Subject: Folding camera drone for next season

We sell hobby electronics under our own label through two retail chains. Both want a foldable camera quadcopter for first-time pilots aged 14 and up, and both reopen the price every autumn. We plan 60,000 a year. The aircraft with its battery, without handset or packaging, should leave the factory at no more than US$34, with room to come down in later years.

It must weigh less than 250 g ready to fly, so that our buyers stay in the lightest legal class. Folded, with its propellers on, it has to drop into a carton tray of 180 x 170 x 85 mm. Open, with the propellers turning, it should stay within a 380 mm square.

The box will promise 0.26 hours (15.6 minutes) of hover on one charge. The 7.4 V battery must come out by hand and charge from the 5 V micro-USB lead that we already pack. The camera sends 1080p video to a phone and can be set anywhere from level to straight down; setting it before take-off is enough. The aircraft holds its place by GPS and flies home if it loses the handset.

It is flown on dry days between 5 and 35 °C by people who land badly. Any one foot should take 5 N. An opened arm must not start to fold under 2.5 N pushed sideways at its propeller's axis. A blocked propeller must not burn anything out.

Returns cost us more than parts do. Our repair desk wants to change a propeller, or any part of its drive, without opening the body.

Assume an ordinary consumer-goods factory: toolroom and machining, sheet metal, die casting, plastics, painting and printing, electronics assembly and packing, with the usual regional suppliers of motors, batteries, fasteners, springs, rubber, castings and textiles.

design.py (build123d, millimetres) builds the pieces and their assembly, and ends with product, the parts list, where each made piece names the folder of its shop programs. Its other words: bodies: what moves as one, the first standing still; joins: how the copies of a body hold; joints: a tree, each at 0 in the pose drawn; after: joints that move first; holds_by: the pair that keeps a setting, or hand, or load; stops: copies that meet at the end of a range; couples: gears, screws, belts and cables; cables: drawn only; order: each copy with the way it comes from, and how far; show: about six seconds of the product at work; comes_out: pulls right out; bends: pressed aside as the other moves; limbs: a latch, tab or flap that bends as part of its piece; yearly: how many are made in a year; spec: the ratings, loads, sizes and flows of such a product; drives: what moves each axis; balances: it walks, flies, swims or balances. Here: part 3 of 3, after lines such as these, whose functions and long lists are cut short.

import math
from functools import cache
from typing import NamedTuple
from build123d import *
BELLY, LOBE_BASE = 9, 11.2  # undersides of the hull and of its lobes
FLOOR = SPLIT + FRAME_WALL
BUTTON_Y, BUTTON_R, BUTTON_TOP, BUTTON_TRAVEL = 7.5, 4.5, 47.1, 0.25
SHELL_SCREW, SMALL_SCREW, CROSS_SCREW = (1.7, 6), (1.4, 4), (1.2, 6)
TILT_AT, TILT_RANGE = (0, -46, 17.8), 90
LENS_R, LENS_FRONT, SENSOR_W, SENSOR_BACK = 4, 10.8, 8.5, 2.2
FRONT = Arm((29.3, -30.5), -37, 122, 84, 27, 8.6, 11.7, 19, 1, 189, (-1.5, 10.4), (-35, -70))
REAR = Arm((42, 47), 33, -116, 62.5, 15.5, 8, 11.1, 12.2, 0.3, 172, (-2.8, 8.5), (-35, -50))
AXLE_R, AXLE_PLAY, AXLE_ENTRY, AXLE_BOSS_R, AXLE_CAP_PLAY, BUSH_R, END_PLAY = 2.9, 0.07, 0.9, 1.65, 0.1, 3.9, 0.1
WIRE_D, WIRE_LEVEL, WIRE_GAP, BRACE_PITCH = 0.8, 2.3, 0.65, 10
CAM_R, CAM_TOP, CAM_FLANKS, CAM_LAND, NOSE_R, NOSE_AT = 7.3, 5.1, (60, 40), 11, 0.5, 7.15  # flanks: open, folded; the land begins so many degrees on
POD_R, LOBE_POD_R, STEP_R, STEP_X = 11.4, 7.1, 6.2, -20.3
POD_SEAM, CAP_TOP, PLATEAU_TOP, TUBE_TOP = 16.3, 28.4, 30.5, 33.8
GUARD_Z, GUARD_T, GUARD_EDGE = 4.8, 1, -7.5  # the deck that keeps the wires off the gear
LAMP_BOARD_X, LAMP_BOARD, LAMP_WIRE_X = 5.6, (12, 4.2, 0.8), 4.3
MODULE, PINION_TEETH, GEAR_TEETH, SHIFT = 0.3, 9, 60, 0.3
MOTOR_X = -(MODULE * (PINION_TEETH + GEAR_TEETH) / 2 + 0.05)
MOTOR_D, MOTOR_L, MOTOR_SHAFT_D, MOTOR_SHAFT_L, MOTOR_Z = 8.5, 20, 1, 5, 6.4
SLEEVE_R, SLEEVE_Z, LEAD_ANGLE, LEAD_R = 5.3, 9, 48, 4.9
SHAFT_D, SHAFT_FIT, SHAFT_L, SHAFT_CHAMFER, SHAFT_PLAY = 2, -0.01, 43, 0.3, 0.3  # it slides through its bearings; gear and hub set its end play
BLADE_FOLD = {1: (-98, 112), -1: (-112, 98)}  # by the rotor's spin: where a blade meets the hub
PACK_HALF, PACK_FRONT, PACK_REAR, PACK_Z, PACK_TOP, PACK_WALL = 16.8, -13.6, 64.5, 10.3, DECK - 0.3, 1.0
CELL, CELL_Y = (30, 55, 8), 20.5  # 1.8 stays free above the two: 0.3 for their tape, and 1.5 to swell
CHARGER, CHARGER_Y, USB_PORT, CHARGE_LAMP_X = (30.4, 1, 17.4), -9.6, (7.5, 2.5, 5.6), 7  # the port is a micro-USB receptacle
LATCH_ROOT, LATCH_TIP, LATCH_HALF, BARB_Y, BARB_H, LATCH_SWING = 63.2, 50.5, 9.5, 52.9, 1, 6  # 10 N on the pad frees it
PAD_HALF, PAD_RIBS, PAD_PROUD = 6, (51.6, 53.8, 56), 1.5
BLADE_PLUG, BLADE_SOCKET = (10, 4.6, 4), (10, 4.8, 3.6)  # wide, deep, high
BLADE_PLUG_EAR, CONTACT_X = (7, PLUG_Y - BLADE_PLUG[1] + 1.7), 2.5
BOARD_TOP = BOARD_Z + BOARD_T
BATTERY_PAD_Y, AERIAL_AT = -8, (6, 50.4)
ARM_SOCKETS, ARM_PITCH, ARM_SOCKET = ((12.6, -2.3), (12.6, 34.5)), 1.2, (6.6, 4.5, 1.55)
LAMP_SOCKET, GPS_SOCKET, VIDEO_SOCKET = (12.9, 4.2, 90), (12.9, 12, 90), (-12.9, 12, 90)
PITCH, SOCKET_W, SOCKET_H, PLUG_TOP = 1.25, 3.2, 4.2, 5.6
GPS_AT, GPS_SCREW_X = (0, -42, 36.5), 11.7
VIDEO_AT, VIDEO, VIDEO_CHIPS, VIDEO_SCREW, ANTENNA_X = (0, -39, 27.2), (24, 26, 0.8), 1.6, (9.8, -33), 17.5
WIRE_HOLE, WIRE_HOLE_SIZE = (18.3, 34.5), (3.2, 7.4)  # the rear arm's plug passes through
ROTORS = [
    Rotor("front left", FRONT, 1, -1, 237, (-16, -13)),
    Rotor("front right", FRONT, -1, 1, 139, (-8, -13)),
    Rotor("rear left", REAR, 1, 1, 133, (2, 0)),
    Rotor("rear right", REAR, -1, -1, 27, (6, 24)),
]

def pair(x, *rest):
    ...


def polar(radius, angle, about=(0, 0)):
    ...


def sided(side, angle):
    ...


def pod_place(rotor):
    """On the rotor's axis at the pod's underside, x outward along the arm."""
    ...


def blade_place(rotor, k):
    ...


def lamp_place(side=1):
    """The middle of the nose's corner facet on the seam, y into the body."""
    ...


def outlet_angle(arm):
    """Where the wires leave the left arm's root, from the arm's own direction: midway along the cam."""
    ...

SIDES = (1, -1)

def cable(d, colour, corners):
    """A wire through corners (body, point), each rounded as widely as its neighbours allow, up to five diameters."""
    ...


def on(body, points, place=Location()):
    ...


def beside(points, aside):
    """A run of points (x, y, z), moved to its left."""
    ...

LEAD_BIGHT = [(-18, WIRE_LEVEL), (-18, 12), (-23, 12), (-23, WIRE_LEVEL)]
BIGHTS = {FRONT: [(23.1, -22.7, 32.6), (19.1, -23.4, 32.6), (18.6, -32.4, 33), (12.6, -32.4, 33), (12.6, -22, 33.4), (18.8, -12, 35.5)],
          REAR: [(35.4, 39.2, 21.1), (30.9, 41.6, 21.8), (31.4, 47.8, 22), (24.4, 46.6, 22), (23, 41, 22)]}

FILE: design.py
def arm_wires(rotor):
    """Two motor leads and two lamp leads, from the pod through the arm and round its bush to their plug, which is fitted once they are threaded."""
    arm, side, motor_top, level = rotor.arm, rotor.side, MOTOR_Z + MOTOR_L, WIRE_LEVEL
    colours = ("red", "blue") if rotor.spin < 0 else ("white", "black")
    outlet, sill, plug_z = outlet_angle(arm), CAM_TOP + WIRE_D / 2 + 0.1, BOARD_TOP + 0.95
    flip = lambda points: [(side * x, y, z) for x, y, z in points]
    wires = []
    for lane, colour in zip((-1.5, -0.5, 0.5, 1.5), ("yellow", *colours, "green")):
        hand, lamp = math.copysign(1, lane), abs(lane) > 1
        way, lift = hand * side, lamp * WIRE_D
        if lamp:
            deck = GUARD_Z + GUARD_T + WIRE_D / 2 + 0.1
            pod = [(LAMP_BOARD_X, way * LAMP_WIRE_X, POD_SEAM - 2.3), (1.5, way * LAMP_WIRE_X, POD_SEAM - 2.3), (-4.5, way * LAMP_WIRE_X, deck), (MOTOR_X, way * 5.1, deck), (STEP_X + 2, way * 3.9, level)]
        else:
            lead = lambda r, z: (*polar(r, 180 - way * LEAD_ANGLE, (MOTOR_X, 0)), z)
            pod = [lead(0.1, motor_top - 0.4), lead(0.1, motor_top + 2.1), lead(LEAD_R + 0.05, motor_top + 2.1), lead(LEAD_R + 0.05, level + 0.3), *[(x, way * 3, z) for x, z in LEAD_BIGHT]]
        pod.append((arm.cover_screws[-1] - 2.5, pod[-1][1], level))
        start, end = hand * 50, (outlet if hand > 0 else outlet - 360) - hand * 42
        r = (BUSH_R + 0.7) / math.cos(math.radians(end - start) / 4)
        turn = [(*polar(r, arm.heading + start + share * (end - start), arm.pivot), arm.base + z + lift) for share, z in ((0, level - 0.2), (0.5, 3.5), (1, sill - 0.3))]
        out = beside([*[(*polar(r, arm.heading + outlet, arm.pivot), arm.base + sill) for r in (4.7, CAM_R)], *BIGHTS[arm]], -hand * 0.45)
        out = [(x, y, z + lift) for x, y, z in out]
        x, y = ARM_SOCKETS[arm is REAR]
        y += side * lane * ARM_PITCH
        rise = [(out[-1][0], y, plug_z)] if arm is FRONT else [(WIRE_HOLE[0], y, out[-1][2]), (WIRE_HOLE[0], y, plug_z)]
        body = [*out[2:], *rise, (x + ARM_SOCKET[1] / 2 - 0.4, y, plug_z)]
        wires.append(cable(WIRE_D, colour, on(f"{rotor.name} arm", pod, pod_place(rotor)) + on(f"{rotor.name} arm", flip([*turn, out[0], body.pop(0)])) + on("frame", flip(body))))
    return wires


def over_to(socket, lane=0):
    """Along the gutter beside the main board, above the arms' wires, then up and over into a plug."""
    x, y, top = socket[0], socket[1] + lane * PITCH, BOARD_TOP + PLUG_TOP
    gutter = math.copysign(WIRE_HOLE[0], x)
    return [(gutter, y, BOARD_TOP + 3), (gutter, y, top + 2.6), (x, y, top + 2.6), (x, y, top)]


def body_wires():
    wires, video_top, video_end = [], VIDEO_AT[2] + VIDEO[2], VIDEO_AT[1] + VIDEO[1] / 2
    for side, socket in zip(SIDES, pair(*LAMP_SOCKET)):  # nose lamps
        for lane, colour in ((-0.5, "red"), (0.5, "black")):
            start = [(lamp_place(side) * Pos(side * lane * 2.54, y)).position for y in (6.4, 11)]
            run = [(side * (17.5 + lane), -35, 37), (side * (WIRE_HOLE[0] + lane), -11, BOARD_TOP + 3)]
            wires.append(cable(0.6, colour, on("frame", [*start, *run, *over_to(socket, lane)])))
    gps = [(6, GPS_AT[1] + 10.5, GPS_AT[2]), (6, -22, GPS_AT[2] + 1.2), (WIRE_HOLE[0] - 1, -10, BOARD_TOP + 4)]
    video = [(-6.5, video_end - 1, video_top + 0.4), (-6.5, video_end + 3, video_top + 0.4), (-6.5, video_end + 4, 38.7), (1 - WIRE_HOLE[0], -10, BOARD_TOP + 4)]
    wires += [cable(0.8, "black", on("frame", run + over_to(socket))) for run, socket in ((gps, GPS_SOCKET), (video, VIDEO_SOCKET))]  # flat, 6 and 5 cores
    for side, colour in zip(SIDES, ("red", "black")):
        x, y = side * CONTACT_X, BLADE_PLUG_EAR[1]
        wires.append(cable(1.4, colour, on("frame", [(x, y, FLOOR + BLADE_PLUG[2]), (x, y, BOARD_TOP + 4.8), (x, BATTERY_PAD_Y, BOARD_TOP + 4.8), (x, BATTERY_PAD_Y, BOARD_TOP)])))
        x, y, z = side * ANTENNA_X, video_end - 1.2, FLOOR + 1.5
        wires.append(cable(0.8, "grey", on("frame", [(x, VIDEO_AT[1] + 9, z), (x, y, z), (side * 13.6, y, video_top + 0.4), (side * 10, y, video_top + 0.4)])))
    for k, x in enumerate((9.5, -9.5)):  # cell tabs
        z = PACK_Z + PACK_WALL + (k + 0.5) * CELL[2]
        for dx in (-2.5, 2.5):
            wires.append(cable(0.2, "silver", on("battery", [(x + dx, CELL_Y - CELL[1] / 2, z), (x + dx, CHARGER_Y + CHARGER[1], z)])))
    # The ribbon comes up through the floor and round the module's rear edge, so that it is plugged from above
    (_, y, z), under, over = TILT_AT, FLOOR + 1, video_top + 0.5
    ribbon = on("camera", [(0, y + SENSOR_BACK, z), (0, y + SENSOR_BACK + 2, z)])
    ribbon += on("frame", [(0, y + 9, z + 2), (0, y + 9, under), (0, video_end + 2, under), (0, video_end + 2, over), (0, video_end - 0.5, over)])
    return [*wires, cable(0.2, "black", ribbon)]


# ================================================================ product
def copies(name, *numbers):
    return [f"{name}-{n}" for n in numbers]


def one_by_one(names, way, travel):
    return [{"put": [name], "from": list(way), "travel": travel} for name in names]


def arm_name(rotor):
    return f"{rotor.name.capitalize()} arm-1"


def blade_names(rotor):
    first = 2 * [r for r in ROTORS if r.spin == rotor.spin].index(rotor) + 1
    return copies("Anticlockwise blade" if rotor.spin > 0 else "Clockwise blade", first, first + 1)

def rotor_entries(n, rotor):
    """Bodies, joins, joints and steps of the n-th arm with its drive and propeller."""
    name, arm, pod, twice = rotor.name, arm_name(rotor), pod_place(rotor), (2 * n - 1, 2 * n)
    cover, floor = (f"Front {piece}-{n}" if rotor.arm is FRONT else f"Rear {piece}-{n - 2}" for piece in ("arm cover", "pod floor"))
    cover_screws = [*copies("Cover screw", *twice), *copies("Floor screw", *twice)]
    cap, window, board, can, spindle, pinion, gear, shaft, hub, clamp, cross, detent = (f"{piece}-{n}" for piece in (
        "Pod cap", "Pod window", "Lamp board", "Motor can", "Motor shaft", "Pinion", "Main gear", "Rotor shaft", "Propeller hub", "Hub clamp", "Cross screw", "Detent"))
    inner, outer, blades = copies("Bearing inner ring", *twice), copies("Bearing outer ring", *twice), blade_names(rotor)
    stop = "Lower shell-1" if rotor.arm is FRONT else "Belly cover-1"
    swing, folded = abs(rotor.arm.swing), math.copysign(1, rotor.arm.swing) * rotor.side
    cross_way, floor_step = polar(1, rotor.hub - 90), {"put": [floor], "from": DOWN, "travel": 10}
    return {
        "bodies": {
            f"{name} arm": [arm, cover, floor, cap, window, board, can, *outer, *cover_screws, *copies("Cap screw", *twice)],
            f"{name} motor": [spindle, pinion],
            f"{name} rotor": [shaft, gear, hub, clamp, cross, *inner, *copies("Pivot screw", *twice)],
            **{f"{name} blade {k + 1}": [blade] for k, blade in enumerate(blades)}},
        "joins": [[can, cap, "press"], [pinion, spindle, "press"], [gear, shaft, "press"], [board, window, "glue"], [detent, stop, "press"], *[[ring, cap, "press"] for ring in outer]],
        "joints": [
            {"name": f"{name} fold", "type": "hinge", "on": "frame", "moves": f"{name} arm", "at": [rotor.side * rotor.arm.pivot[0], rotor.arm.pivot[1], rotor.arm.base],
             "axis": [0, 0, folded], "range": [0, swing], "holds_by": [detent, arm], "lifted": True},
            {"name": f"{name} rotor", "type": "hinge", "on": f"{name} arm", "moves": f"{name} rotor", "at": list(pod.position), "axis": [0, 0, rotor.spin]},
            {"name": f"{name} motor", "type": "hinge", "on": f"{name} arm", "moves": f"{name} motor", "at": list((pod * Pos(MOTOR_X, 0)).position), "axis": [0, 0, rotor.spin]},
            *[{"name": f"{name} blade {k + 1}", "type": "hinge", "on": f"{name} rotor", "moves": f"{name} blade {k + 1}", "at": list(blade_place(rotor, k).position),
               "axis": [0, 0, 1], "range": [end - rotor.blades[k] for end in BLADE_FOLD[rotor.spin]]} for k in (0, 1)]],
        "stops": [{"joint": f"{name} fold", "at": at, "between": [arm, stop]} for at in (0, swing)],
        "bends": [[detent, arm]],
        "couples": [{"follows": f"{name} motor", "drive": f"{name} rotor", "ratio": -GEAR_TEETH / PINION_TEETH, "between": [pinion, gear]}],
        # The motor has 1.2 ohm and 1.2 mN m an ampere, and drives through 6.67 : 1 at 90%. Hover takes 7.1 N mm at 4,800 rpm (1.1 A, 5.3 V);
        # 1.2 A may last; full throttle gives 6,160 rpm at 7.4 V (1.7 A, lift 1.65 times the weight) and 5,760 at 6.8 V (1.45 times)
        "drives": [{"joint": f"{name} rotor", "by": [can, spindle], "rated": 0.008, "peak": 0.0118, "speed": 37000, "brake": False}],
        "arm steps": [
            {"group": f"{name} motor", "steps": [{"put": [can, spindle]}, *one_by_one([pinion], DOWN, 8)]},
            {"group": f"{name} cap", "steps": [{"put": [cap]}, {"put": [inner[0], outer[0]], "from": DOWN, "travel": 6}, {"put": [inner[1], outer[1]], "from": ABOVE, "travel": 6},
                                               *one_by_one([f"@{name} motor"], DOWN, 26)]},
            {"group": f"{name} window", "steps": [{"put": [window]}, *one_by_one([board], ABOVE, 8)]},
            {"group": f"{name} shaft", "steps": [{"put": [shaft]}, *one_by_one([gear], ABOVE, SHAFT_L + 2)]},
            {"group": f"{name} arm", "steps": [
                {"put": [arm]}, *one_by_one([f"@{name} window", f"@{name} cap"], ABOVE, 22), {"put": copies("Cap screw", *twice), "from": ABOVE, "travel": 25},
                *one_by_one([f"@{name} shaft", cover], DOWN, 50), floor_step, {"put": cover_screws, "from": DOWN, "travel": 10}]}],
        "propeller steps": [
            {"group": f"{name} propeller", "steps": [{"put": [hub]}, {"put": blades, "from": ABOVE, "travel": 12}, *one_by_one([clamp], ABOVE, 8),
                                                     {"put": copies("Pivot screw", *twice), "from": ABOVE, "travel": 10}]},
            *one_by_one([f"@{name} propeller"], ABOVE, 25), *one_by_one([cross], (*cross_way, 0), 10)],
    }


def blades_at(swing):
    """Both blades of every hub, swung toward each other from straight out."""
    return {f"{rotor.name} blade {k + 1}": way * swing - rotor.blades[k] for rotor in ROTORS for k, way in enumerate((1, -1))}


def parked(rotor):
    """The rotor's turn at which its folded blades lie along the arm: inward in front, outward behind."""
    along = sided(rotor.side, rotor.arm.heading) + 180 * (rotor.arm is FRONT)
    return rotor.spin * (along - 90 - rotor.hub) % 360


def folds(arm, share):
    return {f"{rotor.name} fold": share * abs(arm.swing) for rotor in ROTORS if rotor.arm is arm}


def gathered(key):
    return [item for entry in ENTRIES for item in entry[key]]


def moulded(folder, material, finish, **more):
    return {"folder": folder, "material": material, "finish": finish, **more}


def bought(what, material, finish, grams):
    return {"bought": what, "material": material, "finish": finish, "grams": grams}


def screws(size, *names):
    return {name: {"bought": f"TAPPING {size[0]}x{size[1]}", "finish": "nickel"} for name in names}


ABOVE, DOWN = [0, 0, 1], [0, 0, -1]
ENTRIES = [rotor_entries(n, rotor) for n, rotor in enumerate(ROTORS, 1)]
METALLIC = "#77767b paint"  # its flake is mica, not metal, so that GPS and radio pass
GREY, BLACK, MILKY = "#5c5b62 plastic", "#2c2c2e plastic", "#f2f2f6 plastic"
MOTOR = "coreless brushed motor 8.5 x 20, shaft 1, 7.4 V, 58000 rpm without load, 1.2 ohm, with suppression capacitor"
BEARING, SWITCH = "ball bearing MR52ZZ 2 x 5 x 2.5", "tactile switch 6 x 6 x 7, surface mount, 1.6 N"
EZMATE, PICOBLADE = "Pico-EZmate, 1.2 pitch, 2.5 A", "PicoBlade, 1.25 pitch, 1 A"
CONNECTORS = (("Arm", EZMATE, 4, 4), ("Lamp", PICOBLADE, 2, 2), ("GPS", PICOBLADE, 6, 1), ("Video", PICOBLADE, 5, 1))  # name, series, ways, copies
SOCKETS, PLUGS = ([copy for name, _, _, count in CONNECTORS for copy in copies(f"{name} {part}", *range(1, count + 1))] for part in ("socket", "plug"))

product = {
    "name": "Folding GPS camera quadcopter",
    "yearly": 60000,
    "pieces": {
        "Lower shell": moulded("lower_shell", "ABS", METALLIC),
        "Upper shell": moulded("upper_shell", "ABS", METALLIC),
        "Belly cover": moulded("belly_cover", "ABS", METALLIC),
        "Chin": moulded("chin", "ABS", METALLIC),
        "Lens carrier": moulded("lens_carrier", "ABS", GREY),
        "Leg": moulded("leg", "ABS", GREY),
        "Tail lens": moulded("tail_lens", "PC", MILKY),
        "Power button": moulded("button", "PC", "#66696e plastic"),
        **{f"{rotor.name.capitalize()} arm": moulded(f"{rotor.name.replace(' ', '_')}_arm", "ABS", GREY) for rotor in ROTORS},
        "Front arm cover": moulded("front_arm_cover", "ABS", GREY),
        "Rear arm cover": moulded("rear_arm_cover", "ABS", GREY),
        "Front pod floor": moulded("front_pod_floor", "ABS", GREY),
        "Rear pod floor": moulded("rear_pod_floor", "ABS", GREY),
        "Detent": moulded("detent", "acetal (POM)", "white plastic", flexible=True),
        "Pod cap": moulded("pod_cap", "PC-ABS", GREY),  # the motor's 1.7 W warm its can by about 60 K in the flues' air
        "Pod window": moulded("pod_window", "PC", MILKY),
        "Main gear": moulded("main_gear", "acetal (POM)", "white plastic"),
        "Pinion": {"folder": "pinion", "material": "brass C360", "finish": "brass"},
        "Rotor shaft": {"folder": "rotor_shaft", "material": "stainless steel 304", "finish": "steel"},
        "Propeller hub": moulded("hub", "PA6", BLACK),
        "Hub clamp": moulded("hub_clamp", "PA6", BLACK),
        "Clockwise blade": moulded("clockwise_blade", "PP", BLACK),
        "Anticlockwise blade": moulded("anticlockwise_blade", "PP", BLACK),
        "Battery tray": moulded("battery_tray", "ABS", GREY),
        "Battery lid": moulded("battery_lid", "ABS", GREY),
        "Main board": {"folder": "main_board", "material": "FR4", "finish": "#1c4f9c plastic"},
        "Lamp board": {"folder": "lamp_board", "material": "FR4", "finish": "white plastic"},
        "Barometer foam": {"folder": "barometer_foam", "material": "foam", "finish": "black foam"},
        "Heat spreader": {"folder": "heat_spreader", "material": "aluminium 5052-H32", "finish": "black anodised aluminium"},
        "Motor can": bought(MOTOR, "steel, nickel plated", "nickel", 5.5),
        "Motor shaft": bought(MOTOR, "stainless steel", "steel", 0.14),
        "Bearing inner ring": bought(BEARING, "steel", "steel", 0.07),
        "Bearing outer ring": bought(BEARING, "steel", "steel", 0.13),
        "Friction ring": {"bought": "ORING 3x1", "finish": "black rubber"},
        "Nose lamp": bought("straw-hat LED 5 mm, white, 3 V 20 mA", "epoxy", MILKY, 0.2),
        "Lens module": bought("camera module 1080p, M7 lens, 3.3 V, with ribbon", "plastic and glass", "#1b1b20 plastic", 1.5),
        "Video module": bought("Wi-Fi video module 1080p, 3.3 V 1.3 W", "FR4", "#202224 paint", 4),
        "Video antenna": bought("Wi-Fi sleeve antenna on coaxial lead", "brass", "black plastic", 0.5),
        "Radio aerial": bought("quarter-wave wire antenna, 2.4 GHz, 31 long", "copper", "grey plastic", 0.1),
        "GPS module": bought("GPS receiver and compass module, 18 mm patch, 3.3 V 0.15 W", "FR4 and ceramic", "#c9b08e plastic", 8),
        "Battery cell": bought("lithium polymer pouch cell 803055, 3.7 V, 1.2 Ah, 15 C", "foil pouch, lithium polymer", "silver foil", 26),
        "Protection board": bought("2S protection, balancing and 5 V micro-USB charging board with thermistor and lamp, 10 A", "FR4", "green paint", 1.8),
        "Battery socket": bought("blade battery socket, 2 poles, 10 A", "PA6 and plated brass", "black plastic", 0.7),
        "Battery plug": bought("blade battery plug with ears, 2 poles, 10 A", "PA6 and plated brass", "black plastic", 0.7),
        "Switch body": bought(SWITCH, "pa6", "black plastic", 0.25),
        "Switch plunger": bought(SWITCH, "pom", "grey plastic", 0.06),
        **{f"{name} {part}": bought(f"wire-to-board {part}, {series}, {ways} ways, keyed", "PA6", "#ece4cf plastic", round(0.03 * ways, 2))
           for name, series, ways, _ in CONNECTORS for part in ("socket", "plug")},
        **screws(SHELL_SCREW, "Shell screw", "Belly screw", "Hinge screw", "Chin screw", "Leg screw", "Cap screw", "Pivot screw"),
        **screws(SMALL_SCREW, "Cover screw", "Floor screw", "Board screw", "GPS screw", "Plug screw", "Video screw"),
        **screws(CROSS_SCREW, "Cross screw"),
    },
    "bodies": {
        "frame": ["Lower shell-1"],
        **{body: members for entry in ENTRIES for body, members in entry["bodies"].items()},
        "camera": ["Lens carrier-1", "Lens module-1", *copies("Friction ring", 1, 2)],
        "battery": ["Battery tray-1", "Battery lid-1", *copies("Battery cell", 1, 2), "Protection board-1", "Battery socket-1"],
        "button": ["Power button-1", "Switch plunger-1"],
    },
    "joins": [
        *gathered("joins"),
        ["Tail lens-1", "Upper shell-1", "glue"], ["Lens module-1", "Lens carrier-1", "glue"], *[[antenna, "Lower shell-1", "glue"] for antenna in copies("Video antenna", 1, 2)],
        # These four are stuck on with double-sided tape, the spreader with a thermal one; the foam's bare underside lies on the barometer. Tape is not drawn
        ["Heat spreader-1", "Video module-1", "glue"], ["Barometer foam-1", "Upper shell-1", "glue"],
        ["Battery cell-1", "Battery tray-1", "glue"], ["Battery cell-2", "Battery cell-1", "glue"],
        ["Battery socket-1", "Protection board-1", "solder"], ["Power button-1", "Switch plunger-1", "press"],
        ["Battery lid-1", "Battery tray-1", "weld"],  # ultrasonic; the bead that melts is left off
        ["Switch body-1", "Main board-1", "solder"], ["Radio aerial-1", "Main board-1", "solder"], *[[socket, "Main board-1", "solder"] for socket in SOCKETS],
        *[[plug, socket, "press"] for plug, socket in zip(PLUGS, SOCKETS)],  # friction locks, which pull apart by hand
    ],
    "joints": [
        *gathered("joints"),
        {"name": "camera tilt", "type": "hinge", "on": "frame", "moves": "camera", "at": list(TILT_AT), "axis": [1, 0, 0], "range": [0, TILT_RANGE], "holds_by": ["Friction ring-1", "Chin-1"]},
        {"name": "battery", "type": "slide", "on": "frame", "moves": "battery", "at": [0, PACK_FRONT, PACK_Z], "axis": [0, 1, 0], "range": [0, 82], "comes_out": True,
         "after": {"battery latch": LATCH_SWING}},
        {"name": "power button", "type": "slide", "on": "frame", "moves": "button", "at": [0, BUTTON_Y, BUTTON_TOP], "axis": DOWN, "range": [0, BUTTON_TRAVEL]},
    ],
    "limbs": [{"name": "battery latch", "of": "Battery tray-1", "box": [[-LATCH_HALF - 0.5, LATCH_TIP - 0.5, BELLY - PAD_PROUD - 0.1], [LATCH_HALF + 0.5, LATCH_ROOT - 0.5, PACK_Z + PACK_WALL + 0.2]],
               "at": [0, LATCH_ROOT, PACK_Z + PACK_WALL / 2], "axis": [-1, 0, 0], "range": [0, LATCH_SWING]}],
    "stops": [*gathered("stops"), *[{"joint": "camera tilt", "at": at, "between": ["Lens carrier-1", stop]} for at, stop in ((0, "Lower shell-1"), (TILT_RANGE, "Chin-1"))]],
    "bends": gathered("bends"),
    "couples": gathered("couples"),
    "drives": gathered("drives"),
    "balances": True,
    # Rails. 7.4 V (8.4 charged): two cells through their protection board, the keyed blade plug, 20 AWG leads and a 15 A fuse; 3.4 A in hover, 8.5 A at most. The pack is charged by its own USB port.
    # 3.3 V, 0.6 A: the main board's converter, latched on by the power button; it feeds processor, gyro, barometer, radio, GPS and video.
    # Each motor: a low-side MOSFET with flyback diode and shunt, by the two middle wires of its arm plug. The processor holds each to 2 A. No brakes or encoders.
    # Each pod lamp (10 mA): the outer wires of the same plug, switched by one MOSFET with the nose lamps, which have plugs of their own.
    # GPS and compass: 6-core flat cable (supply, serial, I2C). Video: 5-core flat cable; lens: ribbon; its antennas: coaxial leads. The radio's wire stands on the main board.
    # Stop: no button on board. The handset's key or a crash, felt by the gyro, drops the gates; pull-downs hold them off until arming. On a lost link it flies home.
    # A blocked rotor would draw 6 A: when one stays at its limit for 0.3 s on the ground, all four stop. Flat cables and the ribbon are drawn as one round core
    "cables": [*[wire for rotor in ROTORS for wire in arm_wires(rotor)], *body_wires()],
    "order": [
        *gathered("arm steps"),
        {"group": "camera", "steps": [{"put": ["Lens carrier-1"]}, *one_by_one(["Lens module-1"], (0, 1, 0), 16),
                                      *one_by_one(["Friction ring-1"], (1, 0, 0), 5), *one_by_one(["Friction ring-2"], (-1, 0, 0), 5)]},
        {"group": "chin", "steps": [{"put": ["Chin-1"]}, *one_by_one(["@camera"], ABOVE, 22)]},
        {"group": "belly", "steps": [{"put": ["Belly cover-1"]}, {"put": copies("Detent", 3, 4), "from": ABOVE, "travel": 12}, *one_by_one(["@rear left arm", "@rear right arm"], ABOVE, 18)]},
        {"group": "main board", "steps": [{"put": ["Main board-1"]}, {"put": ["Switch body-1", "Switch plunger-1"], "from": ABOVE, "travel": 8},
                                          {"put": [*SOCKETS, "Radio aerial-1", "Power button-1"], "from": ABOVE, "travel": 8}]},
        {"group": "upper shell", "steps": [{"put": ["Upper shell-1"]}, *one_by_one(["Tail lens-1"], ABOVE, 10), *one_by_one(["Barometer foam-1", "GPS module-1"], DOWN, 20),
                                           {"put": copies("GPS screw", 1, 2), "from": DOWN, "travel": 15}]},
        {"group": "battery board", "steps": [{"put": ["Protection board-1"]}, *one_by_one(["Battery socket-1"], (0, -1, 0), 8)]},
        {"group": "battery", "steps": [{"put": ["Battery tray-1"]}, *one_by_one(["@battery board", *copies("Battery cell", 1, 2), "Battery lid-1"], ABOVE, 22)]},
        {"put": ["Lower shell-1"]}, {"put": copies("Detent", 1, 2), "from": ABOVE, "travel": 12},
        *one_by_one(["@chin"], DOWN, 15), {"put": copies("Leg", 1, 2), "from": DOWN, "travel": 8},
        {"put": [*copies("Chin screw", 1, 2), *copies("Leg screw", 1, 2)], "from": ABOVE, "travel": 18},
        *one_by_one(["@belly"], DOWN, 15), {"put": [*copies("Belly screw", 1, 2, 3, 4), *copies("Hinge screw", 3, 4)], "from": DOWN, "travel": 28},
        {"put": ["Video module-1", *copies("Video antenna", 1, 2), *copies("Nose lamp", 1, 2)], "from": ABOVE, "travel": 14},
        {"put": copies("Video screw", 1, 2), "from": ABOVE, "travel": 12},
        *one_by_one(["Heat spreader-1", "@front left arm", "@front right arm"], ABOVE, 16),
        {"put": ["@main board", "Battery plug-1"], "from": ABOVE, "travel": 14},  # the plug hangs on its leads, which are soldered to the board beforehand
        {"put": [*copies("Board screw", 1, 2, 3, 4), *copies("Plug screw", 1, 2)], "from": ABOVE, "travel": 12}, {"put": PLUGS, "from": ABOVE, "travel": 8},
        *one_by_one(["@upper shell"], ABOVE, 20), {"put": [*copies("Shell screw", 1, 2, 3, 4), *copies("Hinge screw", 1, 2)], "from": DOWN, "travel": 30},
        *gathered("propeller steps"),
        *one_by_one(["@battery"], (0, 1, 0), 85),
    ],
    "show": [
        {"move": {**blades_at(80), **{f"{rotor.name} rotor": parked(rotor) for rotor in ROTORS}}, "seconds": 0.6},
        *[{"move": folds(arm, share), "seconds": 0.6} for arm, share in ((FRONT, 1), (REAR, 1), (REAR, 0), (FRONT, 0))],
        {"move": {**blades_at(0), "power button": BUTTON_TRAVEL}, "seconds": 0.5},
        {"move": {"power button": 0, "camera tilt": 45}, "light": True, "seconds": 0.5},
        {"move": {f"{rotor.name} rotor": 1440 for rotor in ROTORS}, "seconds": 2.5, "steady": True},
    ],
    "spec": {"grams": 205, "volts": 7.4, "watts": 28, "run_hours": 0.26},
}
